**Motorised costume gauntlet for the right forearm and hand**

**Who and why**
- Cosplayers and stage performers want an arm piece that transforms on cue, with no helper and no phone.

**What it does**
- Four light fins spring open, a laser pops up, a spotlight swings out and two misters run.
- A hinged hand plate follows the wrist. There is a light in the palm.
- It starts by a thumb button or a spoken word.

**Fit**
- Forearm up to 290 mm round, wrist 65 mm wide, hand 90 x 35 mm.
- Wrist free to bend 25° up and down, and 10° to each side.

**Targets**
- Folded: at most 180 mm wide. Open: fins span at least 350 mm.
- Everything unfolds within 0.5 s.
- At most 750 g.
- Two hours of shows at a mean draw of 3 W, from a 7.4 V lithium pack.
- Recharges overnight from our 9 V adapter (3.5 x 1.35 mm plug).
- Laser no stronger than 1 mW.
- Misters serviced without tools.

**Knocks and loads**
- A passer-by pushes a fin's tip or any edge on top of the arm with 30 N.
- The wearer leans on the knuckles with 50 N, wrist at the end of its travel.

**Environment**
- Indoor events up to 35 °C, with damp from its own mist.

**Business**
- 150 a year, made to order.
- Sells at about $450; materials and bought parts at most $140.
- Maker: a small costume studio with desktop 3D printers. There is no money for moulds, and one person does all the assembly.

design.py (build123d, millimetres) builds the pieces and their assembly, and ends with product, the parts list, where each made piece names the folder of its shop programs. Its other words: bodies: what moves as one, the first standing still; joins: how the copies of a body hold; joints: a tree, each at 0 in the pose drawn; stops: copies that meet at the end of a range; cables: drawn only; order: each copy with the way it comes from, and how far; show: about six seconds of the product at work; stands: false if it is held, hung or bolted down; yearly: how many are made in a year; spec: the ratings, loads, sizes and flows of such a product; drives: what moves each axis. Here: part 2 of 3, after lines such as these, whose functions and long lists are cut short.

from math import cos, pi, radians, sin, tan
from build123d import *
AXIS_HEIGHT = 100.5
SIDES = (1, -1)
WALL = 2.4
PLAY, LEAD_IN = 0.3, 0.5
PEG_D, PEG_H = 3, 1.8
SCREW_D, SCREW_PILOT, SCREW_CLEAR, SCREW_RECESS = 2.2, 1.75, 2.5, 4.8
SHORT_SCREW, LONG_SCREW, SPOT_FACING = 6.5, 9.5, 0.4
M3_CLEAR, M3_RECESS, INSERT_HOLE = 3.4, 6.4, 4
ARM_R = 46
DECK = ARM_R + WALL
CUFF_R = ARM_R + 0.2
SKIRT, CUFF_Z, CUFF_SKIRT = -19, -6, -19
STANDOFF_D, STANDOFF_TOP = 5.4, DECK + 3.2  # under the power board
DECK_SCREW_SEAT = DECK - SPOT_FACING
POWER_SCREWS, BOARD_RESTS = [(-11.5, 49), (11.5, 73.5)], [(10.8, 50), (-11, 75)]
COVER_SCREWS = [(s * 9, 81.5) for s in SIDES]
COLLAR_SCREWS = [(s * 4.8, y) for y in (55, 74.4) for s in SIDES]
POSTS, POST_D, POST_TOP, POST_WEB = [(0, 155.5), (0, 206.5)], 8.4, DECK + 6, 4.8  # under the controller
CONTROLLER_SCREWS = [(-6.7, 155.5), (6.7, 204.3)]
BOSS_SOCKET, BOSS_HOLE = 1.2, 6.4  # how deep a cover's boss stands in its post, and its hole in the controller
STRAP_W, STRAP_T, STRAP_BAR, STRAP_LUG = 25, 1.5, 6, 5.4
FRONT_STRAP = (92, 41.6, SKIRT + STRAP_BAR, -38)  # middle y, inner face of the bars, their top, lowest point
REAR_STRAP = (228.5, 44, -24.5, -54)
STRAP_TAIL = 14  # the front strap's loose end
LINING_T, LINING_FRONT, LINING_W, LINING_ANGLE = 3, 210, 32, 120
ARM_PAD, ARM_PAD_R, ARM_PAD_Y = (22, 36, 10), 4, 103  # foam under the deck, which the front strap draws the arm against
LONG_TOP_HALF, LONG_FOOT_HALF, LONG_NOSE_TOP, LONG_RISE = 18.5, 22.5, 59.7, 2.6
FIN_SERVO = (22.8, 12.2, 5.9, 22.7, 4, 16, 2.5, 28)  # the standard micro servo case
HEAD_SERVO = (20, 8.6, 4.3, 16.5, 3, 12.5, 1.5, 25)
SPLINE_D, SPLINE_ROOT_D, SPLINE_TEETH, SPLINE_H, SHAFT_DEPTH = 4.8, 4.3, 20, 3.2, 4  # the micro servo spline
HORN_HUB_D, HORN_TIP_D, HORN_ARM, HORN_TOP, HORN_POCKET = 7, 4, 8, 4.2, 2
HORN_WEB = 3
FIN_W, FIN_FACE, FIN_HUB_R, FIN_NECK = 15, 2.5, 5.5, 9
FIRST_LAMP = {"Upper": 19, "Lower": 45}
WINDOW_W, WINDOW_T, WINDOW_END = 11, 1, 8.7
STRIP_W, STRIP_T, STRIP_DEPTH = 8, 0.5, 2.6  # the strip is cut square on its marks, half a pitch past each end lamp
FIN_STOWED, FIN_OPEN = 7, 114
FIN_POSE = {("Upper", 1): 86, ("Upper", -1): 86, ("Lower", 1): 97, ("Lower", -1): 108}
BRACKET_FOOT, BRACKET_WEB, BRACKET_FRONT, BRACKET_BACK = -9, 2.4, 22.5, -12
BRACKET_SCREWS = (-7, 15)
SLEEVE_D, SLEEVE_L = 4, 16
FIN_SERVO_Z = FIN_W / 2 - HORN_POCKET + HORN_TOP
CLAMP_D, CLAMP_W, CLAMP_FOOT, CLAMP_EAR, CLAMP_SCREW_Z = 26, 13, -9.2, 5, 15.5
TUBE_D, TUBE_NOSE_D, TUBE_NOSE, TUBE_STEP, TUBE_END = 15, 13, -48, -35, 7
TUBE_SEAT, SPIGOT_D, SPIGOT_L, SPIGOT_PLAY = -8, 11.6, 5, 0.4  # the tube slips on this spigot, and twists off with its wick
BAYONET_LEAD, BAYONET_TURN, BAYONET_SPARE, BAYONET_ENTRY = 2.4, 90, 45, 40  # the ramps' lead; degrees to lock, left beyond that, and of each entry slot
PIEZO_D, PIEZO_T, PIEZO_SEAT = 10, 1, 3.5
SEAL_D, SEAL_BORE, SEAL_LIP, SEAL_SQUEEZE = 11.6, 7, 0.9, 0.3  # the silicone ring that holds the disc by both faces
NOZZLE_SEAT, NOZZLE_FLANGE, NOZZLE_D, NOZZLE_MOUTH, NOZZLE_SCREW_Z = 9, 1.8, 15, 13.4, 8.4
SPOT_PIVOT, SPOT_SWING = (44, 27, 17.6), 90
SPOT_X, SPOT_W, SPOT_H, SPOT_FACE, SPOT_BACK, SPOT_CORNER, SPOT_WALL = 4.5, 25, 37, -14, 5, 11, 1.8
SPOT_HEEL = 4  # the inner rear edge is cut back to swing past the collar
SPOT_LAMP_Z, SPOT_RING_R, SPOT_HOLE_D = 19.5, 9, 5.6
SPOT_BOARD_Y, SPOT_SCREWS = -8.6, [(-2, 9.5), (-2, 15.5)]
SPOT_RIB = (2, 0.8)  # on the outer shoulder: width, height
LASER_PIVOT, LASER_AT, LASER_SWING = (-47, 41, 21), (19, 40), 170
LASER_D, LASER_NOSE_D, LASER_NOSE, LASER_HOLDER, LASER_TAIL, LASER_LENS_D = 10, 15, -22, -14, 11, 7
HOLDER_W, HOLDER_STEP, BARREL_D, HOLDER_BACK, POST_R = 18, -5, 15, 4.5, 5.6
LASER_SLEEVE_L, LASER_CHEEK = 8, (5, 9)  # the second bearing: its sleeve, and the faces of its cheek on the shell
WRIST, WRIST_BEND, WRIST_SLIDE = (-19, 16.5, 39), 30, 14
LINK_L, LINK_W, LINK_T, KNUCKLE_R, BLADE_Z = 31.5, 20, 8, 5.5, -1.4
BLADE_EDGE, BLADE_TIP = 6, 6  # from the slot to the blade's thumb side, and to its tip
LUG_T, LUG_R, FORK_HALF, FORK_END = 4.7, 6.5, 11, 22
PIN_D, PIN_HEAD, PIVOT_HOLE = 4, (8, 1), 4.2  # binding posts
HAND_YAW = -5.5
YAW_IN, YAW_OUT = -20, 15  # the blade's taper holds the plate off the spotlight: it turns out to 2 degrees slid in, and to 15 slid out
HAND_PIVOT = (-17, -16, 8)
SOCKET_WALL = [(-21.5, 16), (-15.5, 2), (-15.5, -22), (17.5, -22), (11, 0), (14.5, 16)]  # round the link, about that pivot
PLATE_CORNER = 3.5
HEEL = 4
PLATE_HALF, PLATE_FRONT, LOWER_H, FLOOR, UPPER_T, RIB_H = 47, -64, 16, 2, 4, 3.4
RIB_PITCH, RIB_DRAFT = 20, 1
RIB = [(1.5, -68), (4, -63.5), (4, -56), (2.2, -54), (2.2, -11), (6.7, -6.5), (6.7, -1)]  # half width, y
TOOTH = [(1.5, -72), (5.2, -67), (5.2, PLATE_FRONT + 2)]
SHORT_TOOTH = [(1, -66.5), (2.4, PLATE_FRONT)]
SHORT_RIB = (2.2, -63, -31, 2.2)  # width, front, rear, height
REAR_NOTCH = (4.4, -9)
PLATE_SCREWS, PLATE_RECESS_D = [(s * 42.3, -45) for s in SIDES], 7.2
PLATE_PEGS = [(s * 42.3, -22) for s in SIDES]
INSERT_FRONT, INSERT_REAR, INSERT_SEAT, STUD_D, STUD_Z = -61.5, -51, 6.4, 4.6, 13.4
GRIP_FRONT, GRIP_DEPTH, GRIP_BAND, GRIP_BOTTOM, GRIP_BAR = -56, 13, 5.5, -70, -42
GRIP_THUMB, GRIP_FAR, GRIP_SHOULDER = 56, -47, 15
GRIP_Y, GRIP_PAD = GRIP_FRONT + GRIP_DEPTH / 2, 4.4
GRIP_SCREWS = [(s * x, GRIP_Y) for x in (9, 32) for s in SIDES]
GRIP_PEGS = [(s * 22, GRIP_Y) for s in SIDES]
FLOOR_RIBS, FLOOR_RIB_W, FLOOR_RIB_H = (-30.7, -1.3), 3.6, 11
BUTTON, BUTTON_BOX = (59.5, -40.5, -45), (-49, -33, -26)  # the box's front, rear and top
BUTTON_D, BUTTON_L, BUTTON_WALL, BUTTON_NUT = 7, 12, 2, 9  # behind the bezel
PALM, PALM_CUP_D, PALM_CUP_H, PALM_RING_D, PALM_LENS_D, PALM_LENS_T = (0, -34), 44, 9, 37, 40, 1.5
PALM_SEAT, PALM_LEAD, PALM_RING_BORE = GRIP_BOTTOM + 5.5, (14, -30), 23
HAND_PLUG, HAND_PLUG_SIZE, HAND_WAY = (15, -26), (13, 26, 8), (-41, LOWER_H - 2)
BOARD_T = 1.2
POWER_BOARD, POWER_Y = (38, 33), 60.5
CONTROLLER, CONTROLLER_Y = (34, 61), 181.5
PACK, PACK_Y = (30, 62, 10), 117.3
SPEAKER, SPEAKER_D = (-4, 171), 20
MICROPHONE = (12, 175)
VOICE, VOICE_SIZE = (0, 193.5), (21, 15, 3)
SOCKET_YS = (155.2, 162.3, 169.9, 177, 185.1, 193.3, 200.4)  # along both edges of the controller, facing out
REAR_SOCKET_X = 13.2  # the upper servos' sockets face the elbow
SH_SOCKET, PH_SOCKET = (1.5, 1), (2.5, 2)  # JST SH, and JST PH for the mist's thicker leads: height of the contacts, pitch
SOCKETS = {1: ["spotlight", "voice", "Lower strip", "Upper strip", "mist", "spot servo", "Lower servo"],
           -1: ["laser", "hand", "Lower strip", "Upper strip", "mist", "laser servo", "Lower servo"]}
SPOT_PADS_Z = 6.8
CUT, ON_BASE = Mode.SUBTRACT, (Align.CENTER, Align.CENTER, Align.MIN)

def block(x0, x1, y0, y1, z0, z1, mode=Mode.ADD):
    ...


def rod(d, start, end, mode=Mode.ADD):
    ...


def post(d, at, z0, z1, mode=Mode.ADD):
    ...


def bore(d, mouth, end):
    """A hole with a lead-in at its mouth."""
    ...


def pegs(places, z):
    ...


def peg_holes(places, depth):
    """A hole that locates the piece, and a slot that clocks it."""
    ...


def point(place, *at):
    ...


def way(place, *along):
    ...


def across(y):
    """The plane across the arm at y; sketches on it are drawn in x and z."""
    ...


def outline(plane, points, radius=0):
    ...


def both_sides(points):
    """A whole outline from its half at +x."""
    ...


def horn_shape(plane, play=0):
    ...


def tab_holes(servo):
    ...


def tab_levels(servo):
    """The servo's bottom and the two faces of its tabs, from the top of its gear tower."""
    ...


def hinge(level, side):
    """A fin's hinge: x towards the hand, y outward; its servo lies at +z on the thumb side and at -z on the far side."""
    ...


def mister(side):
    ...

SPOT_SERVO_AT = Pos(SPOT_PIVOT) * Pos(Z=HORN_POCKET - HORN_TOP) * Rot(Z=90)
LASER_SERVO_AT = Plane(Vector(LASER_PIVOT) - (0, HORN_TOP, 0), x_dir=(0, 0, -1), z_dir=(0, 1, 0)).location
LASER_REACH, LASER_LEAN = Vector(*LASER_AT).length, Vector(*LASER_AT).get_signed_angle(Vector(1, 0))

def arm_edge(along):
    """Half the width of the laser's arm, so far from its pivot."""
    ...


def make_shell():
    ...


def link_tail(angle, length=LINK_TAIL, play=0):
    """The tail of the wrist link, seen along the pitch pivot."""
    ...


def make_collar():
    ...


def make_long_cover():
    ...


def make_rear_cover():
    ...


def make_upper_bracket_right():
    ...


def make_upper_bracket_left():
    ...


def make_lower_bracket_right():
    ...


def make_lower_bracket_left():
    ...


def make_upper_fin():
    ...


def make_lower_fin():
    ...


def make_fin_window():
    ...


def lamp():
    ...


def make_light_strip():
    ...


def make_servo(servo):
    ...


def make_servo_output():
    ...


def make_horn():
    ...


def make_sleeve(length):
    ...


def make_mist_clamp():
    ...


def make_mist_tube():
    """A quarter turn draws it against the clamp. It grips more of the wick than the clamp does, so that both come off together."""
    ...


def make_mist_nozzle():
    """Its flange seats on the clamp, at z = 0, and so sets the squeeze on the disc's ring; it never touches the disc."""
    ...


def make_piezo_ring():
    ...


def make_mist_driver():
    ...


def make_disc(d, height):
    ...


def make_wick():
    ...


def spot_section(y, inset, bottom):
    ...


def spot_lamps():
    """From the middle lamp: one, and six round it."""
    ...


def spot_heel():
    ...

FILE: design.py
def make_spotlight_housing():
    with BuildPart() as housing:
        extrude(spot_section(SPOT_FACE, 0, 0), amount=SPOT_BACK - SPOT_FACE, dir=(0, 1, 0))
        chamfer(housing.faces().sort_by(Axis.Y)[0].edges(), 0.8)
        width, height = SPOT_RIB
        with Locations(Pos(SPOT_X + SPOT_W / 2 - SPOT_CORNER, 0, SPOT_H - SPOT_CORNER) * Rot(Y=40)):
            block(-width / 2, width / 2, SPOT_BOARD_Y, SPOT_BACK, SPOT_CORNER - 1, SPOT_CORNER + height)
        extrude(spot_section(SPOT_FACE + 2.4, SPOT_WALL + 0.7, SPOT_WALL + 1.5), amount=10, dir=(0, 1, 0), mode=CUT)
        extrude(spot_section(SPOT_BOARD_Y, SPOT_WALL, SPOT_WALL), amount=10, dir=(0, 1, 0), mode=CUT)
        extrude(spot_section(SPOT_BOARD_Y + BOARD_T, SPOT_WALL, -1), amount=20, dir=(0, 1, 0), mode=CUT)
        for x, z in spot_lamps():
            rod(SPOT_HOLE_D - 0.8, (SPOT_X + x, SPOT_FACE, SPOT_LAMP_Z + z), (SPOT_X + x, SPOT_FACE + 3, SPOT_LAMP_Z + z), CUT)
            rod(SPOT_HOLE_D + 0.4, (SPOT_X + x, SPOT_FACE, SPOT_LAMP_Z + z), (SPOT_X + x, SPOT_FACE + 0.8, SPOT_LAMP_Z + z), CUT)
        for y, z in SPOT_SCREWS:
            rod(SCREW_CLEAR + PLAY, (SPOT_X, y, z), (SPOT_X + SPOT_W, y, z), CUT)
        spot_heel()
    return housing.part


def make_spotlight_carrier():
    half, board = SPOT_W / 2 - SPOT_WALL, SPOT_BOARD_Y + BOARD_T
    with BuildPart() as carrier:
        extrude(spot_section(SPOT_BACK, SPOT_WALL + 0.2, 0), amount=2, dir=(0, -1, 0))
        block(SPOT_X - half + 0.2, SPOT_X + half - 0.2, board, SPOT_BACK, 0, HORN_POCKET + HORN_WEB)
        block(SPOT_X + half - 6, SPOT_X + half, board + 2.4, SPOT_BACK, HORN_POCKET + 1, SPOT_SCREWS[1][1] + 3)
        block(SPOT_X - half + 0.2, SPOT_X - half + 2.4, SPOT_BACK - SPOT_HEEL, SPOT_BACK, 0, SPOT_H - SPOT_CORNER)
        block(SPOT_X, SPOT_X + 4, board, SPOT_BACK, SPOT_H - 5.8, SPOT_H - 3.2)
        extrude(horn_shape(Plane.XY, 0.15), amount=HORN_POCKET, mode=CUT)
        post(2.3, (0, 0), 0, HORN_POCKET + HORN_WEB, CUT)
        for y, z in SPOT_SCREWS:
            rod(SCREW_PILOT, (SPOT_X + half - 6, y, z), (SPOT_X + half, y, z), CUT)
        rod(3, (SPOT_X, 0, SPOT_PADS_Z), (SPOT_X, SPOT_BACK, SPOT_PADS_Z), CUT)
        spot_heel()
    return carrier.part


def make_spotlight_board():
    half = SPOT_W / 2 - SPOT_WALL - 0.2
    with BuildPart() as board:
        with BuildSketch() as sketch:
            Polygon(*both_sides([(half, SPOT_WALL + 0.2 - SPOT_LAMP_Z), (half, SPOT_H - SPOT_WALL - 0.2 - SPOT_LAMP_Z)]), align=None)
            fillet(sketch.vertices().group_by(Axis.Y)[-1], SPOT_CORNER - SPOT_WALL - 0.2)
        extrude(amount=BOARD_T)
    return board.part


def make_laser_holder():
    x, z = LASER_AT
    arm = [(along, side * arm_edge(along)) for along, side in ((0, -1), (LASER_REACH, -1), (LASER_REACH, 1), (0, 1))]
    with BuildPart() as holder:
        with BuildSketch(across(-HORN_POCKET)):
            Circle(POST_R)
            Polygon(*(Vector(p).rotate(Axis.Z, LASER_LEAN) for p in arm), align=None)
        extrude(amount=-HOLDER_BACK - HORN_POCKET)
        # An eight-sided head with a round barrel behind it
        rod(BARREL_D, (x, HOLDER_STEP - 2, z), (x, HOLDER_BACK, z))
        with BuildSketch(across(LASER_HOLDER)):
            with Locations((x, z)):
                RegularPolygon(HOLDER_W / 2, 8, major_radius=False, rotation=22.5)
        extrude(amount=LASER_HOLDER - HOLDER_STEP)
        with Locations(Plane((x, HOLDER_STEP, z), z_dir=(0, 1, 0))):
            Cone(HOLDER_W / 2 - 0.1, BARREL_D / 2 - 0.1, 1.5, align=ON_BASE)
        bore(LASER_D + 0.2, (x, LASER_HOLDER, z), (x, HOLDER_BACK, z))
        extrude(horn_shape(Plane((0, 0, 0), x_dir=(x, 0, z), z_dir=(0, 1, 0)), 0.15), amount=-HORN_POCKET, mode=CUT)
        rod(SLEEVE_D + 0.2, (0, 0, 0), (0, HOLDER_BACK, 0), CUT)
    return holder.part


def make_laser_module():
    """Along z, which points back from the lens."""
    with BuildPart() as laser:
        with BuildSketch(Plane.XY.offset(LASER_NOSE + 1.5)):
            Circle(LASER_NOSE_D / 2)
            with PolarLocations(LASER_NOSE_D / 2, 20):
                Rectangle(0.6, 0.6, rotation=45, mode=CUT)
        extrude(amount=LASER_HOLDER - LASER_NOSE - 1.5)
        with Locations((0, 0, LASER_NOSE + 0.75)):
            Cone(LASER_NOSE_D / 2 - 1.5, LASER_NOSE_D / 2 - 0.6, 1.5)
        post(LASER_D, (0, 0), LASER_HOLDER, LASER_TAIL - 4)
        post(LASER_D - 3, (0, 0), LASER_TAIL - 4, LASER_TAIL)
        post(LASER_LENS_D, (0, 0), LASER_NOSE, LASER_NOSE + 2, CUT)
    return laser.part


def make_wrist_link():
    """About the pitch pivot; the hand's pin stands upright in the slot of its blade."""
    half, mouth, tip = LINK_W / 2, -LINK_L - HAND_PIVOT[1], -LINK_L - WRIST_SLIDE - BLADE_TIP
    blade = [(-half, 0), (-half, tip + 3), (3 - half, tip), (BLADE_EDGE - 3, tip), (BLADE_EDGE, tip + 3), (BLADE_EDGE, mouth - WRIST_SLIDE + 3), (half, mouth), (half, 0)]
    with BuildPart() as link:
        extrude(outline(Plane.XY.offset(BLADE_Z), blade), amount=LINK_T / 2, both=True)
        chamfer(link.faces().sort_by(Axis.Y)[0].edges().filter_by(Axis.X), LEAD_IN)
        rod(2 * KNUCKLE_R, (-half, 0, 0), (half, 0, 0))
        extrude(outline(Plane.YZ, link_tail(0)), amount=half, both=True)
        # A ramp blends the blade's back into the knuckle
        back = BLADE_Z + LINK_T / 2
        extrude(outline(Plane.YZ, [(0, back), (-2, KNUCKLE_R - 0.5), (-KNUCKLE_R - 2, back)]), amount=half, both=True)
        bore(PIVOT_HOLE, (-half, 0, 0), (half, 0, 0))
        with BuildSketch():
            with Locations((0, -LINK_L - WRIST_SLIDE / 2)):
                SlotOverall(WRIST_SLIDE + PIN_D, PIN_D + PLAY, rotation=90)
        extrude(amount=LINK_T, both=True, mode=CUT)
    return link.part


RIBS = [k * RIB_PITCH for k in range(-2, 3)]
CHANNELS = [x + RIB_PITCH / 2 for x in RIBS[:-1]]


def finger(x, half, edge):
    """The plan of the rib or tooth at x from its half outline; the two outer ones run out to the plate's edge."""
    if abs(x) < RIBS[-1]:
        return [(x + w, y) for w, y in both_sides(half)]
    (tip_w, tip), (_, root), end = half[0], half[1], half[-1][1]
    side = 1 if x > 0 else -1
    plan = [(abs(x) + tip_w + 1, tip), (edge, root), (edge, end), *((abs(x) - w, y) for w, y in reversed(half))]
    return [(side * w, y) for w, y in plan][::side]


def rear_corners():
    for side in SIDES:
        corner = [(side * PLATE_HALF, -PLATE_CORNER), (side * PLATE_HALF, 0), (side * (PLATE_HALF - PLATE_CORNER), 0)]
        extrude(outline(Plane.XY, corner), amount=LOWER_H, dir=(0, 0, 1), mode=CUT)


def make_upper_plate():
    with BuildPart() as plate:
        block(-PLATE_HALF, PLATE_HALF, PLATE_FRONT, 0, 0, UPPER_T)
        foot = [(w + RIB_DRAFT, y) for w, y in RIB]
        foot[:2], foot[-1] = [(TOOTH[0][0], RIB[0][1] - 2), (TOOTH[1][0], PLATE_FRONT - 1.5)], (foot[-1][0], 0)
        for x in RIBS:
            low = finger(x, foot, PLATE_HALF)
            extrude(outline(Plane.XY, low), amount=UPPER_T, dir=(0, 0, 1))
            loft([outline(Plane.XY.offset(UPPER_T), low), outline(Plane.XY.offset(UPPER_T + RIB_H), finger(x, RIB, PLATE_HALF - 1.5))], ruled=True)
        width, front, rear, height = SHORT_RIB
        for x in CHANNELS:
            extrude(outline(across(front), [(x + w, z) for w, z in both_sides([(width / 2 + 0.5, UPPER_T), (width / 2 - 0.3, UPPER_T + height)])]), amount=rear - front, dir=(0, 1, 0))
            block(x - REAR_NOTCH[0] / 2, x + REAR_NOTCH[0] / 2, REAR_NOTCH[1], 0, 0, UPPER_T, CUT)
            rod(STUD_D + 0.6, (x, PLATE_FRONT, STUD_Z - LOWER_H), (x, INSERT_FRONT, STUD_Z - LOWER_H), CUT)
        for side, (x, y) in zip(SIDES, PLATE_SCREWS):
            post(3.6, (x, y), 0, UPPER_T, CUT)
            post(PLATE_RECESS_D, (x, y), UPPER_T, UPPER_T + RIB_H, CUT)
            block(x, side * PLATE_HALF, y - 2.2, y + 2.2, UPPER_T + 1.2, UPPER_T + RIB_H, CUT)
        peg_holes(PLATE_PEGS, PEG_H + 0.6)
        post(7, HAND_PIVOT[:2], 0, 2.2, CUT)
        rear_corners()
    return plate.part


def make_lower_plate():
    x, y, z = HAND_PIVOT
    with BuildPart() as plate:
        block(-PLATE_HALF, PLATE_HALF, PLATE_FRONT, 0, 0, LOWER_H)
        for rib in RIBS:
            blunt = [(TOOTH[0][0], TOOTH[0][1] + 2), (TOOTH[1][0], TOOTH[1][1] + 1.2), TOOTH[2]]
            loft([outline(Plane.XY.offset(h), finger(rib, half, PLATE_HALF)) for h, half in ((0, blunt), (LOWER_H / 2, TOOTH), (LOWER_H, blunt))], ruled=True)
        for channel in CHANNELS:
            extrude(outline(Plane.XY, [(channel + w, v) for w, v in both_sides(SHORT_TOOTH)]), amount=STUD_Z - STUD_D / 2 - 0.4, dir=(0, 0, 1))
        # The room inside follows the bevel of the heel and the rear corners
        room = [(INSERT_FRONT, FLOOR), (-HEEL - 1.4, FLOOR), (-WALL, HEEL + 1), (-WALL, LOWER_H), (INSERT_FRONT, LOWER_H)]
        extrude(outline(Plane.YZ, room), amount=PLATE_HALF - WALL, both=True, mode=CUT)
        for side in SIDES:
            post(PLATE_CORNER, (side * (PLATE_HALF - WALL - 0.6), -WALL - 0.6), FLOOR, LOWER_H)
        for x0, x1 in ((-PLATE_HALF, x + SOCKET_WALL[0][0]), (x + SOCKET_WALL[-1][0], PLATE_HALF)):
            extrude(outline(Plane.YZ.offset(x0), [(0, 0), (0, HEEL), (-HEEL, 0)]), amount=x1 - x0, dir=(1, 0, 0), mode=CUT)
        rear_corners()
        for at in PLATE_SCREWS + PLATE_PEGS:
            post(8.4, at, FLOOR, LOWER_H)
        for at in PLATE_SCREWS:
            bore(INSERT_HOLE, (*at, LOWER_H), (*at, LOWER_H - 6))
        pegs(PLATE_PEGS, LOWER_H)
        # Seat and windows for the red insert
        block(-PLATE_HALF, PLATE_HALF, INSERT_FRONT, INSERT_REAR + 0.3, INSERT_SEAT, LOWER_H, CUT)
        for channel in CHANNELS:
            rod(STUD_D + 0.4, (channel, PLATE_FRONT, STUD_Z), (channel, INSERT_FRONT, STUD_Z), CUT)
            block(channel - STUD_D / 2 - 0.2, channel + STUD_D / 2 + 0.2, PLATE_FRONT, INSERT_FRONT, STUD_Z, LOWER_H, CUT)
        # Socket for the wrist link, open at both ends; the two flared faces of its mouth are the stops
        extrude(outline(Plane.XY.shift_origin((x, y, 0)), SOCKET_WALL), amount=LOWER_H, dir=(0, 0, 1))
        end = SOCKET_WALL[2][1]
        far = [Vector(-LINK_W / 2, v).rotate(Axis.Z, -YAW_IN) for v in (24, 8)]
        thumb = [Vector(BLADE_EDGE, v).rotate(Axis.Z, -YAW_OUT) for v in (3, 24)]
        room = [*far, (far[1].X, end), (BLADE_EDGE + 0.8 + end * tan(radians(YAW_IN)), end), *thumb]
        extrude(outline(Plane.XY.offset(z).shift_origin(HAND_PIVOT), room), amount=LINK_T / 2 + PLAY, both=True, mode=CUT)
        bore(PIVOT_HOLE, (x, y, PIN_HEAD[1]), (x, y, LOWER_H))
        post(PIN_HEAD[0] + 2 * PLAY, (x, y), 0, PIN_HEAD[1], CUT)
        # Ways for the leads: in at the rear, out at the thumb side
        block(HAND_WAY[0] - 1.8, HAND_WAY[0] + 1.8, -WALL - 3, 0, HAND_WAY[1] - 2, LOWER_H, CUT)
        block(PLATE_HALF - WALL, PLATE_HALF, -14.5, -7.5, LOWER_H - 3.5, LOWER_H, CUT)
        # A pad over the grip, and two ribs from it to the socket
        back = GRIP_FRONT + GRIP_DEPTH + 1
        block(-PLATE_HALF, PLATE_HALF, INSERT_FRONT, back, FLOOR, GRIP_PAD)
        for rib in FLOOR_RIBS:
            extrude(outline(Plane.YZ.offset(rib), [(back - 4, FLOOR), (y + end, FLOOR), (y + end, FLOOR_RIB_H), (back - 4, GRIP_PAD)]), amount=FLOOR_RIB_W / 2, both=True)
        for at in GRIP_SCREWS:
            post(SCREW_CLEAR + PLAY, at, 0, GRIP_PAD, CUT)
        peg_holes(GRIP_PEGS, PEG_H + 0.6)
    return plate.part


def make_red_insert():
    height = LOWER_H - INSERT_SEAT
    with BuildPart() as insert:
        block(-PLATE_HALF, PLATE_HALF, INSERT_FRONT + 0.2, INSERT_REAR, 0, height)
        chamfer(insert.edges().filter_by(Axis.X), 1.2)
        for x in CHANNELS:
            rod(STUD_D, (x, PLATE_FRONT - 1, STUD_Z - INSERT_SEAT), (x, INSERT_FRONT + 2, STUD_Z - INSERT_SEAT))
        for side in SIDES:
            for y in (INSERT_FRONT + 3, INSERT_REAR - 2.8):
                rod(3, (side * (PLATE_HALF - 0.8), y, height / 2), (side * PLATE_HALF, y, height / 2), CUT)
    return insert.part


def make_grip():
    x, y, z = BUTTON
    front, rear, top = BUTTON_BOX
    inner, back = GRIP_THUMB - 4, GRIP_FRONT + GRIP_DEPTH
    with BuildPart() as grip:
        loop = [(GRIP_FAR, GRIP_BOTTOM), (GRIP_THUMB, GRIP_BOTTOM), (GRIP_THUMB, -GRIP_SHOULDER), (GRIP_THUMB - GRIP_SHOULDER, 0), (GRIP_FAR, 0)]
        hand = [(GRIP_FAR + 3.5, GRIP_BOTTOM + 3.5), (inner, GRIP_BOTTOM + 3.5), (inner, -GRIP_SHOULDER - 1.8), (GRIP_THUMB - GRIP_SHOULDER, -GRIP_BAND), (GRIP_FAR + 3.5, -GRIP_BAND)]
        extrude(outline(across(GRIP_FRONT), loop, 6), amount=GRIP_DEPTH, dir=(0, 1, 0))
        extrude(outline(across(GRIP_FRONT), hand, 3), amount=GRIP_DEPTH, dir=(0, 1, 0), mode=CUT)
        chamfer([edge for face in grip.faces().filter_by(Axis.Y) for edge in face.edges()], 0.8)
        # The palm bears on a rail; a web closes the loop beneath it
        block(GRIP_FAR + 1, inner + 1, back - 2, back, GRIP_BOTTOM + 3, GRIP_BAR - 2)
        extrude(outline(Plane.YZ.offset(GRIP_FAR + 1), [(back - 8, GRIP_BAR), (back, GRIP_BAR), (back, GRIP_BAR - 4), (back - 8, GRIP_BAR - 4)], 1.5), amount=inner - GRIP_FAR, dir=(1, 0, 0))
        # Button box on the thumb side, open at the back, with the leads' way in its top
        extrude(outline(Plane.YZ.offset(x), [(front, GRIP_BOTTOM), (rear, GRIP_BOTTOM), (rear, top), (front, top)], 2), amount=x - inner, dir=(-1, 0, 0))
        tail, shoulder = x - BUTTON_L - 2, z + BUTTON_D / 2 + 0.6
        extrude(outline(across(front), [(tail - 1.6, GRIP_BOTTOM), (inner, GRIP_BOTTOM), (inner, shoulder + 8.8), (tail - 1.6, shoulder + 0.7)]), amount=rear - front, dir=(0, 1, 0))
        room = [(tail, GRIP_BOTTOM + 3), (x - BUTTON_WALL, GRIP_BOTTOM + 3), (x - BUTTON_WALL, shoulder + 5.3), (tail + 5.3, shoulder + 5.3), (tail, shoulder)]
        extrude(outline(across(rear), room), amount=rear - y + BUTTON_NUT / 2 + 0.2, dir=(0, -1, 0), mode=CUT)
        block(inner + 1.2, x - 1.4, y - 5, y + 5, shoulder + 5, top, CUT)
        bore(BUTTON_D + PLAY, (x, y, z), (x - BUTTON_WALL, y, z))
        # Cup for the palm light
        post(PALM_CUP_D, PALM, GRIP_BOTTOM, GRIP_BOTTOM + PALM_CUP_H)
        bore(PALM_LENS_D + PLAY, (*PALM, GRIP_BOTTOM), (*PALM, GRIP_BOTTOM + PALM_LENS_T))
        post(PALM_RING_D + 0.6, PALM, GRIP_BOTTOM, PALM_SEAT, CUT)
        post(6, PALM_LEAD, PALM_SEAT, GRIP_BOTTOM + PALM_CUP_H, CUT)
        for at in GRIP_SCREWS:
            post(SCREW_PILOT, at, -GRIP_BAND, 0, CUT)
        pegs(GRIP_PEGS, 0)
    return grip.part


def make_palm_lens():
    return make_disc(PALM_LENS_D, PALM_LENS_T)


def make_palm_light():
    with BuildPart() as ring:
        post(PALM_RING_D, (0, 0), 0, 1.6)
        post(PALM_RING_BORE, (0, 0), 0, 1.6, CUT)
        with Locations((0, 0, 1.6)):
            with PolarLocations((PALM_RING_D + PALM_RING_BORE) / 4 - 0.1, 12):
                lamp()
    return ring.part


def make_button():
    """The panel's face is at z = 0."""
    with BuildPart() as button:
        post(BUTTON_D, (0, 0), -BUTTON_L, 0)
        revolve(outline(Plane.XZ, [(0, 0), (5.5, 0), (5.5, 1), (4, 2.4), (2.7, 2.4), (2.7, 1.2), (2.1, 1.2), (2.1, 3), (0, 3)]), Axis.Z)
    return button.part


def make_button_nut():
    with BuildPart() as nut:
        with BuildSketch():
            RegularPolygon(BUTTON_NUT / 2, 6, major_radius=False)
            Circle(BUTTON_D / 2, mode=CUT)
        extrude(amount=2)
    return nut.part


def make_board(size, holes, boss_holes=()):
    with BuildPart() as board:
        with BuildSketch():
            RectangleRounded(*size, 1.5)
            with Locations(holes):
                Circle(SCREW_CLEAR / 2, mode=CUT)
            for at in boss_holes:
                with Locations(at):
                    Circle(BOSS_HOLE / 2, mode=CUT)
        extrude(amount=BOARD_T)
    return board.part


POWER_HOLES = [(x, y - POWER_Y) for x, y in POWER_SCREWS]
CONTROLLER_HOLES, CONTROLLER_BOSSES = ([(x, y - CONTROLLER_Y) for x, y in places] for places in (CONTROLLER_SCREWS, POSTS))


def make_power_board():
    return make_board(POWER_BOARD, POWER_HOLES)


def make_controller_board():
    return make_board(CONTROLLER, CONTROLLER_HOLES, CONTROLLER_BOSSES)


def make_module(size):
    with BuildPart() as module:
        Box(*size, align=ON_BASE)
        fillet(module.edges().filter_by(Axis.Y), min(size) / 5)
    return module.part


def make_speaker():
    with BuildPart() as speaker:
        post(SPEAKER_D, (0, 0), 0, 3.5)
        post(SPEAKER_D - 3, (0, 0), 2.8, 3.5, CUT)
    return speaker.part


def make_strap(strap, tail=0):
    """Webbing under the arm, with an eye round each bar."""
    _, inside, bar, lowest = strap
    low, reach, outer = bar - STRAP_BAR, inside - STRAP_T / 2, inside + STRAP_LUG
    with BuildPart() as webbing:
        with BuildSketch(Plane.XZ):
            with BuildLine():
                ThreePointArc((-reach, low), (0, lowest), (reach, low))
            trace(line_width=STRAP_T)
            with Locations([(s * (inside + STRAP_LUG / 2), bar - STRAP_BAR / 2) for s in SIDES]):
                RectangleRounded(STRAP_LUG + 2 * STRAP_T, STRAP_BAR + 2 * STRAP_T, STRAP_T)
                Rectangle(STRAP_LUG, STRAP_BAR, mode=CUT)
            if tail:
                Polygon((outer - 2, low - 1), (outer - 2 - tail, low - 1 - tail), (outer - tail, low - 1 - tail), (outer, low - 1), align=None)
        extrude(amount=STRAP_W / 2, both=True)
    return webbing.part


def make_arm_pad():
    with BuildPart() as pad:
        with BuildSketch():
            RectangleRounded(*ARM_PAD[:2], ARM_PAD_R)
        extrude(amount=ARM_PAD[2])
    return pad.part


def make_lining():
    with BuildPart() as lining:
        with BuildSketch(Plane.XY):
            with Locations((CUFF_R - LINING_T / 2, LINING_W / 2)):
                Rectangle(LINING_T, LINING_W)
        revolve(axis=Axis.Y, revolution_arc=LINING_ANGLE)
    return lining.part


def make_screw(d, length, head_d, head_h, point=0.25, socket=False):
    tip = d / 10 if point > 1 else d / 2 - point
    with BuildPart() as screw:
        revolve(outline(Plane.XZ, [(0, -length), (tip, -length), (d / 2, point - length), (d / 2, 0), (head_d / 2, 0), (head_d / 2, 0.45 * head_h), (head_d / 3, head_h), (0, head_h)]), Axis.Z)
        with BuildSketch(Plane.XY.offset(head_h)):
            if socket:
                RegularPolygon(1, 6, major_radius=False)
            else:
                Rectangle(head_d / 2, 0.5)
                Rectangle(0.5, head_d / 2)
        extrude(amount=-0.6 * head_h, mode=CUT)
    return screw.part


def make_binding_post(length):
    """The underside of its head is at z = 0; the far end is tapped M3."""
    with BuildPart() as pin:
        post(PIN_D, (0, 0), -length, 0)
        post(PIN_HEAD[0], (0, 0), 0, PIN_HEAD[1])
        post(3, (0, 0), -length, 8 - length, CUT)
        block(-0.4, 0.4, -PIN_HEAD[0], PIN_HEAD[0], PIN_HEAD[1] - 0.5, PIN_HEAD[1], CUT)
    return pin.part


def make_insert():
    with BuildPart() as insert:
        post(4, (0, 0), -4, 0)
        post(3, (0, 0), -4, 0, CUT)
    return insert.part


# Where things lie
ARM = Pos(Z=AXIS_HEIGHT)
FINS = list(FIN_POSE)
SPOT, LASER = ARM * Pos(SPOT_PIVOT), ARM * Pos(LASER_PIVOT)
LASER_AXIS = LASER * Pos(LASER_AT[0], 0, LASER_AT[1]) * Rot(X=-90)
SPOT_HORN = ARM * SPOT_SERVO_AT * Rot(Z=-90)
LASER_HORN = LASER * Plane((0, -HORN_TOP, 0), x_dir=(LASER_AT[0], 0, LASER_AT[1]), z_dir=(0, 1, 0)).location
HEAD_SERVOS, HEAD_HORNS = [ARM * SPOT_SERVO_AT, ARM * LASER_SERVO_AT], [SPOT_HORN, LASER_HORN]
LINK = ARM * Pos(WRIST)
HAND = LINK * Pos(0, -LINK_L, BLADE_Z) * Rot(Z=HAND_YAW) * Pos(-Vector(HAND_PIVOT))
PITCH_PIN, YAW_PIN = LINK_W + 2 * (PLAY + LUG_T), LOWER_H - PIN_HEAD[1]
FLIP = Rot(X=180)


def fin_at(level, side):
    return ARM * hinge(level, side) * Rot(Z=FIN_POSE[level, side])


def on_shaft(place, side, z=FIN_SERVO_Z):
    """On a fin's hinge, z from its middle on the servo's side, looking along the servo's shaft."""
    return place * Pos(Z=side * z) * Rot(X=180 * (side > 0))


def fin_servo_at(level, side):
    return on_shaft(ARM * hinge(level, side), side)


def in_fin(level, side, depth):
    return fin_at(level, side) * Pos(FIRST_LAMP[level], depth - FIN_FACE, 0) * Rot(X=90)


def outward(side, x):
    """On the nozzle's axis, z outward and -x towards the elbow."""
    return ARM * mister(side) * Plane((side * x, 0, 0), x_dir=(0, -1, 0), z_dir=(side, 0, 0)).location


if __name__ == "__main__":
    short_screw, long_screw = (make_screw(SCREW_D, length, 4.2, 1.8, point=1.76) for length in (SHORT_SCREW, LONG_SCREW))
    upper_fin, lower_fin, window, strip = make_upper_fin(), make_lower_fin(), make_fin_window(), make_light_strip()
    fin_servo, head_servo, output, horn, sleeve = make_servo(FIN_SERVO), make_servo(HEAD_SERVO), make_servo_output(), make_horn(), make_sleeve(SLEEVE_L)
    head_output = make_servo_output()
    clamp, tube, nozzle, wick, piezo = make_mist_clamp(), make_mist_tube(), make_mist_nozzle(), make_wick(), make_disc(PIEZO_D, PIEZO_T)
    fin_screw, m3_screw, plate_screw = make_screw(2, 20, 4, 1.6), make_screw(3, 6, 5.7, 1.65, socket=True), make_screw(3, 8, 5.7, 1.65, socket=True)
    insert, driver = make_insert(), make_mist_driver()
    sleeve_foot, piezo_ring = FIN_W / 2 - HORN_POCKET, make_piezo_ring()
    assembly = Compound(children=[
        ARM * make_shell(),  # Shell-1
        ARM * make_collar(),  # Collar-1
        ARM * Rot(X=LONG_RISE) * make_long_cover(),  # Long cover-1
        ARM * make_rear_cover(),  # Rear cover-1
        ARM * hinge("Upper", 1) * make_upper_bracket_right(),  # Upper bracket right-1
        ARM * hinge("Upper", -1) * make_upper_bracket_left(),  # Upper bracket left-1
        ARM * hinge("Lower", 1) * make_lower_bracket_right(),  # Lower bracket right-1
        ARM * hinge("Lower", -1) * make_lower_bracket_left(),  # Lower bracket left-1
        *[fin_at("Upper", s) * upper_fin for s in SIDES],  # Upper fin
        *[fin_at("Lower", s) * lower_fin for s in SIDES],  # Lower fin
        *[in_fin(*fin, STRIP_DEPTH) * strip for fin in FINS],  # Fin LED strip
        *[in_fin(*fin, WINDOW_T) * window for fin in FINS],  # Fin window
        *[fin_servo_at(*fin) * fin_servo for fin in FINS],  # Fin servo
        *[on_shaft(fin_at(level, s), s) * output for level, s in FINS],  # Fin servo output
        *[place * horn for place in [on_shaft(fin_at(level, s), s) for level, s in FINS] + HEAD_HORNS],  # Servo horn
        *[on_shaft(fin_at(level, s), s, sleeve_foot) * sleeve for level, s in FINS],  # Pivot sleeve
        *[on_shaft(fin_at(level, s), s, sleeve_foot - SLEEVE_L) * fin_screw for level, s in FINS],  # Fin screw
        *[ARM * hinge(*fin) * Pos(x, BRACKET_FOOT + BRACKET_WEB - SPOT_FACING) * Rot(X=-90) * short_screw for fin in FINS for x in BRACKET_SCREWS],  # Bracket screw
        *[fin_servo_at(*fin) * Pos(*at, tab_levels(FIN_SERVO)[1]) * FLIP * long_screw for fin in FINS for at in tab_holes(FIN_SERVO)],  # Fin servo screw
        *[place * Pos(*at, tab_levels(HEAD_SERVO)[2]) * short_screw for place in HEAD_SERVOS for at in tab_holes(HEAD_SERVO)],  # Head servo screw
        *[place * head_servo for place in HEAD_SERVOS],  # Head servo
        *[place * head_output for place in HEAD_HORNS],  # Head servo output
        SPOT_HORN * Pos(Z=HORN_TOP + HORN_WEB) * make_screw(2, 8, 4, 1.6),  # Horn screw-1
        LASER_HORN * Pos(Z=HORN_TOP) * make_sleeve(LASER_SLEEVE_L),  # Laser sleeve-1

        LASER_HORN * Pos(Z=HORN_TOP + LASER_SLEEVE_L) * make_screw(2, 12, 4, 1.6),  # Laser screw-1
        SPOT * make_spotlight_carrier(),  # Spotlight carrier-1
        SPOT * make_spotlight_housing(),  # Spotlight housing-1
        SPOT * Pos(SPOT_X, SPOT_BOARD_Y + BOARD_T, SPOT_LAMP_Z) * Rot(X=90) * make_spotlight_board(),  # Spotlight board-1
        *[SPOT * Pos(SPOT_X + SPOT_W / 2, y, z) * Rot(Y=90) * short_screw for y, z in SPOT_SCREWS],  # Spotlight screw
        LASER * make_laser_holder(),  # Laser holder-1
        LASER_AXIS * make_laser_module(),  # Laser module-1
        LASER_AXIS * Pos(Z=LASER_NOSE + 0.4) * make_disc(LASER_LENS_D, 1.6),  # Laser lens-1
        *[ARM * mister(s) * Rot(Y=180 * (s < 0)) * clamp for s in SIDES],  # Mist clamp
        *[ARM * mister(s) * Rot(Y=180 * (s < 0)) * tube for s in SIDES],  # Mist tube
        *[ARM * mister(s) * wick for s in SIDES],  # Wick
        *[ARM * mister(s) * Pos(Y=TUBE_END) * driver for s in SIDES],  # Mist driver
        *[outward(s, PIEZO_SEAT + SEAL_LIP) * piezo for s in SIDES],  # Piezo disc
        *[outward(s, PIEZO_SEAT) * piezo_ring for s in SIDES],  # Piezo ring
        *[outward(s, NOZZLE_SEAT) * nozzle for s in SIDES],  # Mist nozzle
        *[outward(s, NOZZLE_SEAT + NOZZLE_FLANGE) * Pos(Y=t * NOZZLE_SCREW_Z) * short_screw for s in SIDES for t in SIDES],  # Nozzle screw
        *[ARM * mister(s) * Pos(s * (CLAMP_FOOT + CLAMP_EAR), 0, t * CLAMP_SCREW_Z) * Rot(Y=s * 90) * long_screw for s in SIDES for t in SIDES],  # Clamp screw
        *[ARM * Pos(*at, DECK_SCREW_SEAT) * m3_screw for at in COLLAR_SCREWS],  # Collar screw
        ARM * Pos(0, POWER_Y, STANDOFF_TOP) * make_power_board(),  # Power board-1
        ARM * Pos(0, CONTROLLER_Y, POST_TOP) * make_controller_board(),  # Controller board-1
        *[ARM * Pos(*at, top + BOARD_T) * short_screw for places, top in ((POWER_SCREWS, STANDOFF_TOP), (CONTROLLER_SCREWS, POST_TOP)) for at in places],  # Board screw
        ARM * Pos(0, PACK_Y, DECK) * make_module(PACK),  # Battery-1
        ARM * Pos(*VOICE, DECK) * make_module(VOICE_SIZE),  # Voice module-1
        ARM * Pos(*SPEAKER, DECK) * make_speaker(),  # Speaker-1
        ARM * Pos(*MICROPHONE, DECK) * make_disc(6, 2.7),  # Microphone-1
        *[ARM * Pos(*at, DECK_SCREW_SEAT - SPOT_FACING) * FLIP * long_screw for at in COVER_SCREWS],  # Cover screw
        *[ARM * Pos(*at, POST_TOP - POST_WEB) * FLIP * long_screw for at in POSTS],  # Cover screw
        ARM * Pos(Y=FRONT_STRAP[0]) * make_strap(FRONT_STRAP, STRAP_TAIL),  # Front strap-1
        ARM * Pos(Y=REAR_STRAP[0]) * make_strap(REAR_STRAP),  # Rear strap-1
        ARM * Pos(0, LINING_FRONT, CUFF_Z) * Rot(Y=-90 - LINING_ANGLE / 2) * make_lining(),  # Lining-1
        ARM * Pos(0, ARM_PAD_Y, ARM_R - ARM_PAD[2]) * make_arm_pad(),  # Arm pad-1
        LINK * make_wrist_link(),  # Wrist link-1
        LINK * Pos(X=-PITCH_PIN / 2) * Rot(Y=-90) * make_binding_post(PITCH_PIN),  # Pitch pin-1
        HAND * Pos(*HAND_PIVOT[:2], PIN_HEAD[1]) * FLIP * make_binding_post(YAW_PIN),  # Yaw pin-1
        LINK * Pos(X=PITCH_PIN / 2) * Rot(Y=90) * m3_screw,  # Pin screw-1
        HAND * Pos(*HAND_PIVOT[:2], LOWER_H) * m3_screw,  # Pin screw-2
        HAND * make_lower_plate(),  # Lower plate-1
        HAND * Pos(Z=LOWER_H) * make_upper_plate(),  # Upper plate-1
        HAND * Pos(Z=INSERT_SEAT) * make_red_insert(),  # Red insert-1
        *[HAND * Pos(*at, LOWER_H) * insert for at in PLATE_SCREWS],  # Threaded insert
        *[ARM * Pos(*at, ARM_R) * insert for at in COLLAR_SCREWS],  # Threaded insert
        *[HAND * Pos(*at, LOWER_H + UPPER_T) * plate_screw for at in PLATE_SCREWS],  # Plate screw
        HAND * Pos(*HAND_PLUG, FLOOR) * make_module(HAND_PLUG_SIZE),  # Hand plug-1
        HAND * make_grip(),  # Grip-1
        *[HAND * Pos(*at, GRIP_PAD) * long_screw for at in GRIP_SCREWS],  # Grip screw
        HAND * Pos(BUTTON) * Rot(Y=90) * make_button(),  # Thumb button-1
        HAND * Pos(BUTTON) * Rot(Y=-90) * Pos(Z=BUTTON_WALL) * make_button_nut(),  # Button nut-1
        HAND * Pos(*PALM, PALM_SEAT) * FLIP * make_palm_light(),  # Palm LED ring-1
        HAND * Pos(*PALM, GRIP_BOTTOM) * make_palm_lens(),  # Palm lens-1
    ])

BLACK = "#26262a plastic"


def made(name, material="PLA", finish=BLACK):
    return {name: {"folder": name.lower().replace(" ", "_"), "material": material, "finish": finish}}


def bought(name, what, finish, material=None, grams=None, **more):
    return {name: {"bought": what, "finish": finish, **({"material": material, "grams": grams} if material else {}), **more}}


# The servos are ordered with JST SH plugs, and the M2 screws and pin screws with a locking patch; the pack's thermistor is read by its own board.
FIN_SERVO_NAME = "micro servo MG90S, 5 V 0.7 A, 0.18 N m, with 260:1 metal gearbox and potentiometer"
HEAD_SERVO_NAME = "5 g micro servo, 5 V 0.4 A, 0.07 N m, with metal gearbox and potentiometer"
LASER_NAME = "red laser module 650 nm, 5 V, at most 1 mW, certified as Class 2 to IEC 60825-1"
PIEZO_NAME = "micro-mesh piezo atomiser disc 10 in its silicone ring, 165 kHz 1 W"
SPLINE_THREAD = [{"male": False, "d": 2, "pitch": 0.4, "from": [0, 0, SPLINE_H], "to": [0, 0, SPLINE_H - 5]}]
PIECES = [
    *(made(name) for name in ("Shell", "Collar", "Long cover", "Upper plate")),
    *(made(name, "ABS") for name in ("Rear cover", "Upper bracket right", "Upper bracket left", "Lower bracket right", "Lower bracket left", "Spotlight carrier",
                                     "Spotlight housing", "Laser holder", "Mist clamp", "Mist tube", "Mist nozzle", "Upper fin", "Lower fin", "Grip")),
    made("Wrist link", "PA12"),
    made("Lower plate", finish="#b9b7aa plastic"),
    made("Red insert", finish="#b01c1c plastic"),
    made("Fin window", "acrylic", "clear"),
    made("Palm lens", "acrylic", "clear"),
    *(made(name, "foam", "black foam") for name in ("Lining", "Arm pad")),
    *(made(name, "FR4", "black plastic") for name in ("Power board", "Controller board", "Spotlight board")),
    bought("Fin LED strip", "WS2812B LED strip, 8 wide, 80 lamps a metre, cut to 9 lamps, 5 V 1.6 W", "white plastic", "PET", 1.5),
    bought("Palm LED ring", "WS2812B LED ring 37 x 23, 12 lamps, 5 V 2.2 W", "white plastic", "FR4", 4),
    bought("Fin servo", FIN_SERVO_NAME, "black plastic", "PC", 12.4),
    bought("Fin servo output", FIN_SERVO_NAME, "brass", "brass C360", 1, threads=SPLINE_THREAD),
    bought("Head servo", HEAD_SERVO_NAME, "black plastic", "PC", 4.5),
    bought("Head servo output", HEAD_SERVO_NAME, "brass", "brass C360", 0.8, threads=SPLINE_THREAD),
    bought("Servo horn", "single-arm horn for a 4.8 spline of 20 teeth", "black plastic", "PA6", 0.2),
    bought("Pivot sleeve", "spacer sleeve 4 x 2.2 x 16", "steel", "stainless steel 304", 1.1),
    bought("Laser sleeve", "spacer sleeve 4 x 2.2 x 8", "steel", "stainless steel 304", 0.55),
    *(bought(name, f"binding post 4 x {length:g}, tapped M3", "blackened steel", "free-cutting steel 11SMnPb30", grams,
             threads=[{"male": False, "d": 3, "pitch": 0.5, "from": [0, 0, -length], "to": [0, 0, 8 - length]}]) for name, length, grams in (("Pitch pin", PITCH_PIN, 2.9), ("Yaw pin", YAW_PIN, 1.4))),
    bought("Laser module", LASER_NAME, "chrome", "brass C360", 7),
    bought("Laser lens", LASER_NAME, "#d01818 plastic", "acrylic", 0.1),
    bought("Wick", "humidifier wick, sponge stick 10 x 73", "#f3f0dc plastic", "foam", 1),
    bought("Piezo disc", PIEZO_NAME, "steel", "stainless steel 316", 0.4),
    bought("Piezo ring", PIEZO_NAME, "white rubber", "silicone", 0.2),
    bought("Battery", "lithium polymer battery 2S 503060, 7.4 V 1 Ah 10C, in black shrink sleeve, with 8 A protection and balancing board, thermistor and XT30 plug", "black plastic", "aluminium 1050-H14", 44),
    bought("Voice module", "offline speech recognition module SU-03T with 2 W amplifier, 5 V", "blue plastic", "FR4", 2),
    bought("Mist driver", "cased atomiser driver module with enable input, 5 V 1 W, 165 kHz", "#62aede plastic", "PC", 5),
    bought("Speaker", "speaker 20, 8 ohm 0.5 W", "black plastic", "steel DC01", 2.5),
    bought("Microphone", "electret microphone 6 x 2.7", "aluminium", "aluminium 1050-H14", 0.3),
    bought("Thumb button", "momentary panel push button M7, 0.5 A", "chrome", "brass C360", 2, threads=[{"male": True, "d": BUTTON_D, "pitch": 0.75, "from": [0, 0, 0], "to": [0, 0, -6]}]),
    bought("Button nut", "panel nut M7x0.75", "chrome", "brass C360", 0.5, threads=[{"male": False, "d": BUTTON_D, "pitch": 0.75, "from": [0, 0, 0], "to": [0, 0, 2]}]),
    bought("Hand plug", "JST SM 4-way wire-to-wire plug and socket", "black plastic", "PA6", 2),
    bought("Front strap", "hook-and-loop webbing strap 25 x 250", "black fabric", "fabric", 5),
    bought("Rear strap", "hook-and-loop webbing strap 25 x 250", "black fabric", "fabric", 5),
    *(bought(name, "TAPPING 2.2x6.5", "blackened steel") for name in ("Bracket screw", "Head servo screw", "Spotlight screw", "Nozzle screw", "Board screw")),
    *(bought(name, "TAPPING 2.2x9.5", "blackened steel") for name in ("Fin servo screw", "Cover screw", "Grip screw")),
    bought("Clamp screw", "TAPPING 2.2x9.5", "zinc steel"),
    bought("Fin screw", "ISO7045 M2x20", "blackened steel"),
    bought("Horn screw", "ISO7045 M2x8", "blackened steel"),
    bought("Plate screw", "ISO7380 M3x8", "blackened steel"),
    bought("Laser screw", "ISO7045 M2x12", "blackened steel"),
    *(bought(name, "ISO7380 M3x6", "blackened steel") for name in ("Collar screw", "Pin screw")),
    bought("Threaded insert", "INSERT M3x4", "brass"),
]


def copies(name, *numbers):
    return [f"{name}-{n}" for n in numbers]


def put(names, way=(0, 0, 1), travel=30):
    return {"put": [names] if isinstance(names, str) else names, "from": list(way), "travel": travel}


def fin_name(level, side):
    return f"{level.lower()} {'right' if side > 0 else 'left'} fin"


def fin_parts(n):
    """The copies that turn with the nth fin."""
    level, side = FINS[n - 1]
    return [f"{level} fin-{SIDES.index(side) + 1}", *(f"{name}-{n}" for name in ("Fin LED strip", "Fin window", "Servo horn", "Fin servo output", "Pivot sleeve", "Fin screw"))]


def fin_steps(n):
    level, side = FINS[n - 1]
    fin, strip, window, horn, output, sleeve, screw = fin_parts(n)
    out, top, face = way(hinge(level, side), 0, 1, 0), way(hinge(level, side), 0, 0, side), way(fin_at(level, side), 0, -1, 0)
    under = [-v for v in top]
    return [
        put(f"{level} bracket {'right' if side > 0 else 'left'}-1", out), put(copies("Bracket screw", 2 * n - 1, 2 * n), out),
        {"group": fin_name(level, side), "steps": [{"put": [fin]}, put(strip, face, 10), put(window, face, 10), put(horn, top, 10)]},
        put("@" + fin_name(level, side), out), put([f"Fin servo-{n}", output], top, 35), put(copies("Fin servo screw", 2 * n - 1, 2 * n), top),
        put(sleeve, under, 20), put(screw, under)]


def mister_steps(n):
    out = way(mister(SIDES[n - 1]), SIDES[n - 1], 0, 0)
    steps = [{"put": [f"Mist clamp-{n}"]}, put([f"Piezo disc-{n}", f"Piezo ring-{n}"], out, 15), put(f"Mist nozzle-{n}", out, 15), put(copies("Nozzle screw", 2 * n - 1, 2 * n), out)]
    return [{"group": f"mister {n}", "steps": steps}, put(f"@mister {n}", out), put(copies("Clamp screw", 2 * n - 1, 2 * n), out), put(f"Mist driver-{n}", way(mister(SIDES[n - 1]), SIDES[n - 1], 1, 0))]


def wick_steps(n):
    """Tube and wick go on together, as at every change: sideways into line, back into the clamp, and a quarter turn."""
    side = SIDES[n - 1]
    path = [way(mister(side), 0, TUBE_SEAT - SPIGOT_L - TUBE_END + 1, 0), way(mister(side), side * 30, 0, 0)]
    turn = {"at": point(ARM * mister(side), 0, 0, 0), "axis": way(mister(side), *BACK), "angle": -BAYONET_TURN}
    return [{"group": f"wick {n}", "steps": [{"put": [f"Mist tube-{n}"]}, put(f"Wick-{n}", way(mister(side), 0, 1, 0), 65)]}, {"put": [f"@wick {n}"], "turn": turn, "path": path}]


UP, DOWN, AHEAD, BACK, RIGHT, LEFT = (0, 0, 1), (0, 0, -1), (0, -1, 0), (0, 1, 0), (1, 0, 0), (-1, 0, 0)
COLLAR_STEPS = [
    {"put": ["Collar-1"]}, put(copies("Threaded insert", 3, 4, 5, 6)), put("Wrist link-1", AHEAD), put("Pitch pin-1", LEFT, 35), put("Pin screw-1", RIGHT, 10),
    put(["Head servo-1", "Head servo output-1"]), put(copies("Head servo screw", 1, 2)), put("Servo horn-5"), put("Spotlight carrier-1"), put("Horn screw-1", travel=40),
    {"group": "spotlight", "steps": [{"put": ["Spotlight housing-1"]}, put("Spotlight board-1", BACK, 20)]},
    put("@spotlight", AHEAD), put(copies("Spotlight screw", 1, 2), RIGHT),
    put(["Head servo-2", "Head servo output-2"], BACK, 40), put(copies("Head servo screw", 3, 4), BACK, 45), put("Servo horn-6", BACK, 35),
    {"group": "laser", "steps": [{"put": ["Laser holder-1"]}, put(["Laser module-1", "Laser lens-1"], AHEAD)]},
    {"put": ["@laser"], "path": [[0, 3, 0], [-30, 0, 30]]}, put("Laser sleeve-1", BACK, 20), put("Laser screw-1", BACK)]
HAND_STEPS = [
    {"put": ["Lower plate-1"]}, put(copies("Threaded insert", 1, 2)),
    {"group": "grip", "steps": [{"put": ["Grip-1"]}, put("Button nut-1", way(HAND, *BACK), 20), put("Thumb button-1", way(HAND, *RIGHT), 15), put("Palm LED ring-1", DOWN), put("Palm lens-1", DOWN)]},
    put("@grip", DOWN), put(copies("Grip screw", 1, 2, 3, 4)), put("Hand plug-1"), put("Red insert-1")]
ORDER = [
    {"put": ["Shell-1"]},
    *(step for n in (3, 4, 1, 2) for step in fin_steps(n)),
    *(step for n in (1, 2) for step in mister_steps(n)),
    {"group": "collar", "steps": COLLAR_STEPS}, put("@collar", AHEAD, 40), put(copies("Collar screw", 1, 2, 3, 4)),
    put(["Speaker-1", "Microphone-1", "Voice module-1"]), put("Power board-1"), put("Controller board-1"), put(copies("Board screw", 1, 2, 3, 4)),
    {"group": "hand", "steps": HAND_STEPS}, put("@hand", AHEAD, 45), put("Yaw pin-1", DOWN, 20), put("Pin screw-2"), put("Upper plate-1"), put(copies("Plate screw", 1, 2)),
    put("Battery-1"), put("Rear cover-1"), put(copies("Cover screw", 3, 4), DOWN, 120), put("Long cover-1"), put(copies("Cover screw", 1, 2), DOWN, 80),
    *(step for n in (1, 2) for step in wick_steps(n)),
    put("Arm pad-1", DOWN, 80), {"put": ["Lining-1"], "path": [[0, 0, -10], [0, 45, 0]]},
    {"put": ["Front strap-1"], "in_place": "threaded"}, {"put": ["Rear strap-1"], "in_place": "threaded"}]

BODIES = {
    "forearm": ["Shell-1"],
    **{fin_name(*fin): fin_parts(n) for n, fin in enumerate(FINS, 1)},
    "spotlight": ["Spotlight carrier-1", "Spotlight housing-1", "Spotlight board-1", "Head servo output-1", "Servo horn-5", "Horn screw-1", *copies("Spotlight screw", 1, 2)],
    "laser": ["Laser holder-1", "Laser module-1", "Laser lens-1", "Head servo output-2", "Servo horn-6", "Laser sleeve-1", "Laser screw-1"],
    "wrist link": ["Wrist link-1"],
    "hand": ["Lower plate-1", "Upper plate-1", "Red insert-1", "Grip-1", "Thumb button-1", "Button nut-1", "Palm LED ring-1", "Palm lens-1", "Hand plug-1", "Yaw pin-1", "Pin screw-2",
             *(copy for name in ("Threaded insert", "Plate screw") for copy in copies(name, 1, 2)), *copies("Grip screw", 1, 2, 3, 4)]}
JOINS = [
    *([fin_parts(n)[k], fin_parts(n)[0], "glue"] for n in (1, 2, 3, 4) for k in (1, 2, 3)),
    *([f"Wick-{n}", f"Mist tube-{n}", "press"] for n in (1, 2)),
    *([f"Mist driver-{n}", f"Mist clamp-{n}", "glue"] for n in (1, 2)),
    *([f"Threaded insert-{n}", "Lower plate-1" if n < 3 else "Collar-1", "press"] for n in range(1, 7)),  # melted in, and held by their knurl
    *([f"{name}-1", "Shell-1", "glue"] for name in ("Battery", "Voice module", "Speaker", "Microphone", "Lining", "Arm pad")),  # on adhesive tape, which peels off for a change
    ["Hand plug-1", "Lower plate-1", "glue"],  # on the same tape
    *([f"{name} strap-1", "Shell-1", "sew"] for name in ("Front", "Rear")),  # one eye is sewn, the other closes by hook and loop
    ["Servo horn-6", "Laser holder-1", "glue"],
    ["Laser module-1", "Laser holder-1", "glue"], ["Palm LED ring-1", "Grip-1", "glue"], ["Palm lens-1", "Grip-1", "glue"]]
JOINTS = [
    *({"name": fin_name(*fin), "type": "hinge", "on": "forearm", "moves": fin_name(*fin), "at": point(ARM * hinge(*fin), 0, 0, 0), "axis": way(hinge(*fin), 0, 0, 1),
       "range": [FIN_STOWED - angle, FIN_OPEN - angle]} for fin, angle in FIN_POSE.items()),
    {"name": "spotlight", "type": "hinge", "on": "forearm", "moves": "spotlight", "at": point(SPOT, 0, 0, 0), "axis": UP, "range": [0, SPOT_SWING]},
    {"name": "laser", "type": "hinge", "on": "forearm", "moves": "laser", "at": point(LASER, 0, 0, 0), "axis": AHEAD, "range": [0, LASER_SWING]},
    {"name": "wrist bend", "type": "hinge", "on": "forearm", "moves": "wrist link", "at": point(LINK, 0, 0, 0), "axis": RIGHT, "range": [-WRIST_BEND, WRIST_BEND], "holds_by": "hand"},
    {"name": "hand", "type": "turn-slide", "on": "wrist link", "moves": "hand", "at": point(HAND, *HAND_PIVOT), "axis": AHEAD, "about": UP,
     "range": {"slide": [0, WRIST_SLIDE], "turn": [YAW_IN - HAND_YAW, YAW_OUT - HAND_YAW]}, "after": {"hand.slide": WRIST_SLIDE}, "holds_by": "hand"}]
STOPS = [
    *({"joint": "wrist bend", "at": s * WRIST_BEND, "between": ["Wrist link-1", "Collar-1"]} for s in SIDES),
    *({"joint": "hand.turn", "at": end - HAND_YAW, "between": ["Lower plate-1", "Wrist link-1"]} for end in (YAW_IN, YAW_OUT)),
    *({"joint": "hand.slide", "at": end, "between": ["Yaw pin-1", "Wrist link-1"]} for end in (0, WRIST_SLIDE))]
DRIVES = [
    *({"joint": fin_name(*fin), "by": [f"Fin servo-{n}", f"Fin servo output-{n}"], "rated": 0.06, "peak": 0.18, "speed": 500} for n, fin in enumerate(FINS, 1)),
    *({"joint": joint, "by": [f"Head servo-{n}", f"Head servo output-{n}"], "rated": 0.025, "peak": 0.07, "speed": 600} for n, joint in enumerate(("spotlight", "laser"), 1))]


THIN, MIDDLE, THICK, HEAVY, CORE_GAP = 0.8, 1.3, 1.5, 1.8, 0.1  # silicone wire, 28, 26, 22 and 20 AWG
LANES, LANE_Z = (15.5, 17.5, 19.5), DECK + 1.2  # under the power board's edges
PAIR, BLACK_CORES = ("black", "red"), ("black",) * 3


def run(body, place, *points):
    return [(body, Vector(point(place, *at))) for at in points]


def on_arm(side, *points):
    """Points on the forearm, given for the thumb side."""
    return run("forearm", ARM, *((side * x, y, z) for x, y, z in points))


def loom(d, colours, points, start, end):
    """Cores bundled through the points; they leave the first along start and reach the last along end."""
    bends = ((b - a).normalized() + (c - b).normalized() for (_, a), (_, b), (_, c) in zip(points, points[1:], points[2:]))
    ways = [Vector(along).normalized() for along in (start, *bends, end)]
    radius = (d + CORE_GAP) / 2 / sin(pi / len(colours)) if len(colours) > 1 else 0
    beside, cores = Plane((0, 0, 0), z_dir=ways[0]).x_dir * radius, [[] for _ in colours]
    for (body, at), before, along in zip(points, ways[:1] + ways, ways):
        beside -= (before + along) * (beside.dot(along) / (1 + before.dot(along)))
        for k, core in enumerate(cores):
            core.append([body, list(at + beside.rotate(Axis((0, 0, 0), along), 360 * k / len(cores))), list(along)])
    return [{"d": d, "finish": f"{colour} plastic", "through": core} for colour, core in zip(colours, cores)]


def socket(side, name):
    """Where a socket meets the controller's edge, and the way it faces."""
    if name == "Upper servo":
        return Vector(side * REAR_SOCKET_X, CONTROLLER_Y + CONTROLLER[1] / 2), Vector(0, 1)
    return Vector(side * CONTROLLER[0] / 2, SOCKET_YS[SOCKETS[side].index(name)]), Vector(side, 0)


def plugged(side, name, colours, points, start, d=THIN, middle=0):
    """A loom that runs to its socket on the controller, each core to its pin."""
    (at, out), (height, pitch) = socket(side, name), PH_SOCKET if name == "mist" else SH_SOCKET
    at += Vector(0, 0, POST_TOP + BOARD_T + height)
    cores = loom(d, colours, points + run("forearm", ARM, at), start, -out)
    for k, core in enumerate(cores):
        core["through"][-1][1] = point(ARM, at + out.rotate(Axis.Z, 90) * pitch * (middle + k - (len(cores) - 1) / 2))
    return cores


def along_pack(side, lane, first=47):
    """The way under the power board's edge and beside the battery, to the long cover's end; the inner lane climbs over the middle one."""
    x, z = (LANES[lane], LANE_Z) if lane else (LANES[1] + 0.6, LANE_Z + 2.2)
    return on_arm(side, (LANES[lane], first, LANE_Z), (LANES[lane], 68, LANE_Z), (LANES[lane], 77, LANE_Z), (x, 87, z), (x, 98, z), (x + 0.2, 130, z), (x + 0.4, 138, z))


def head_servo_loom(side, name, place, points, start):
    beside = on_arm(side, (18.4, 150, 52), (18.2, 160, 52.3), (18.2, 178, 52.3), (24, 186, 52.5), (24.5, 192, 55.5))
    return plugged(side, name, BLACK_CORES, run("forearm", ARM * place, HEAD_OUTLET) + on_arm(side, *points) + along_pack(side, 0) + beside, start)
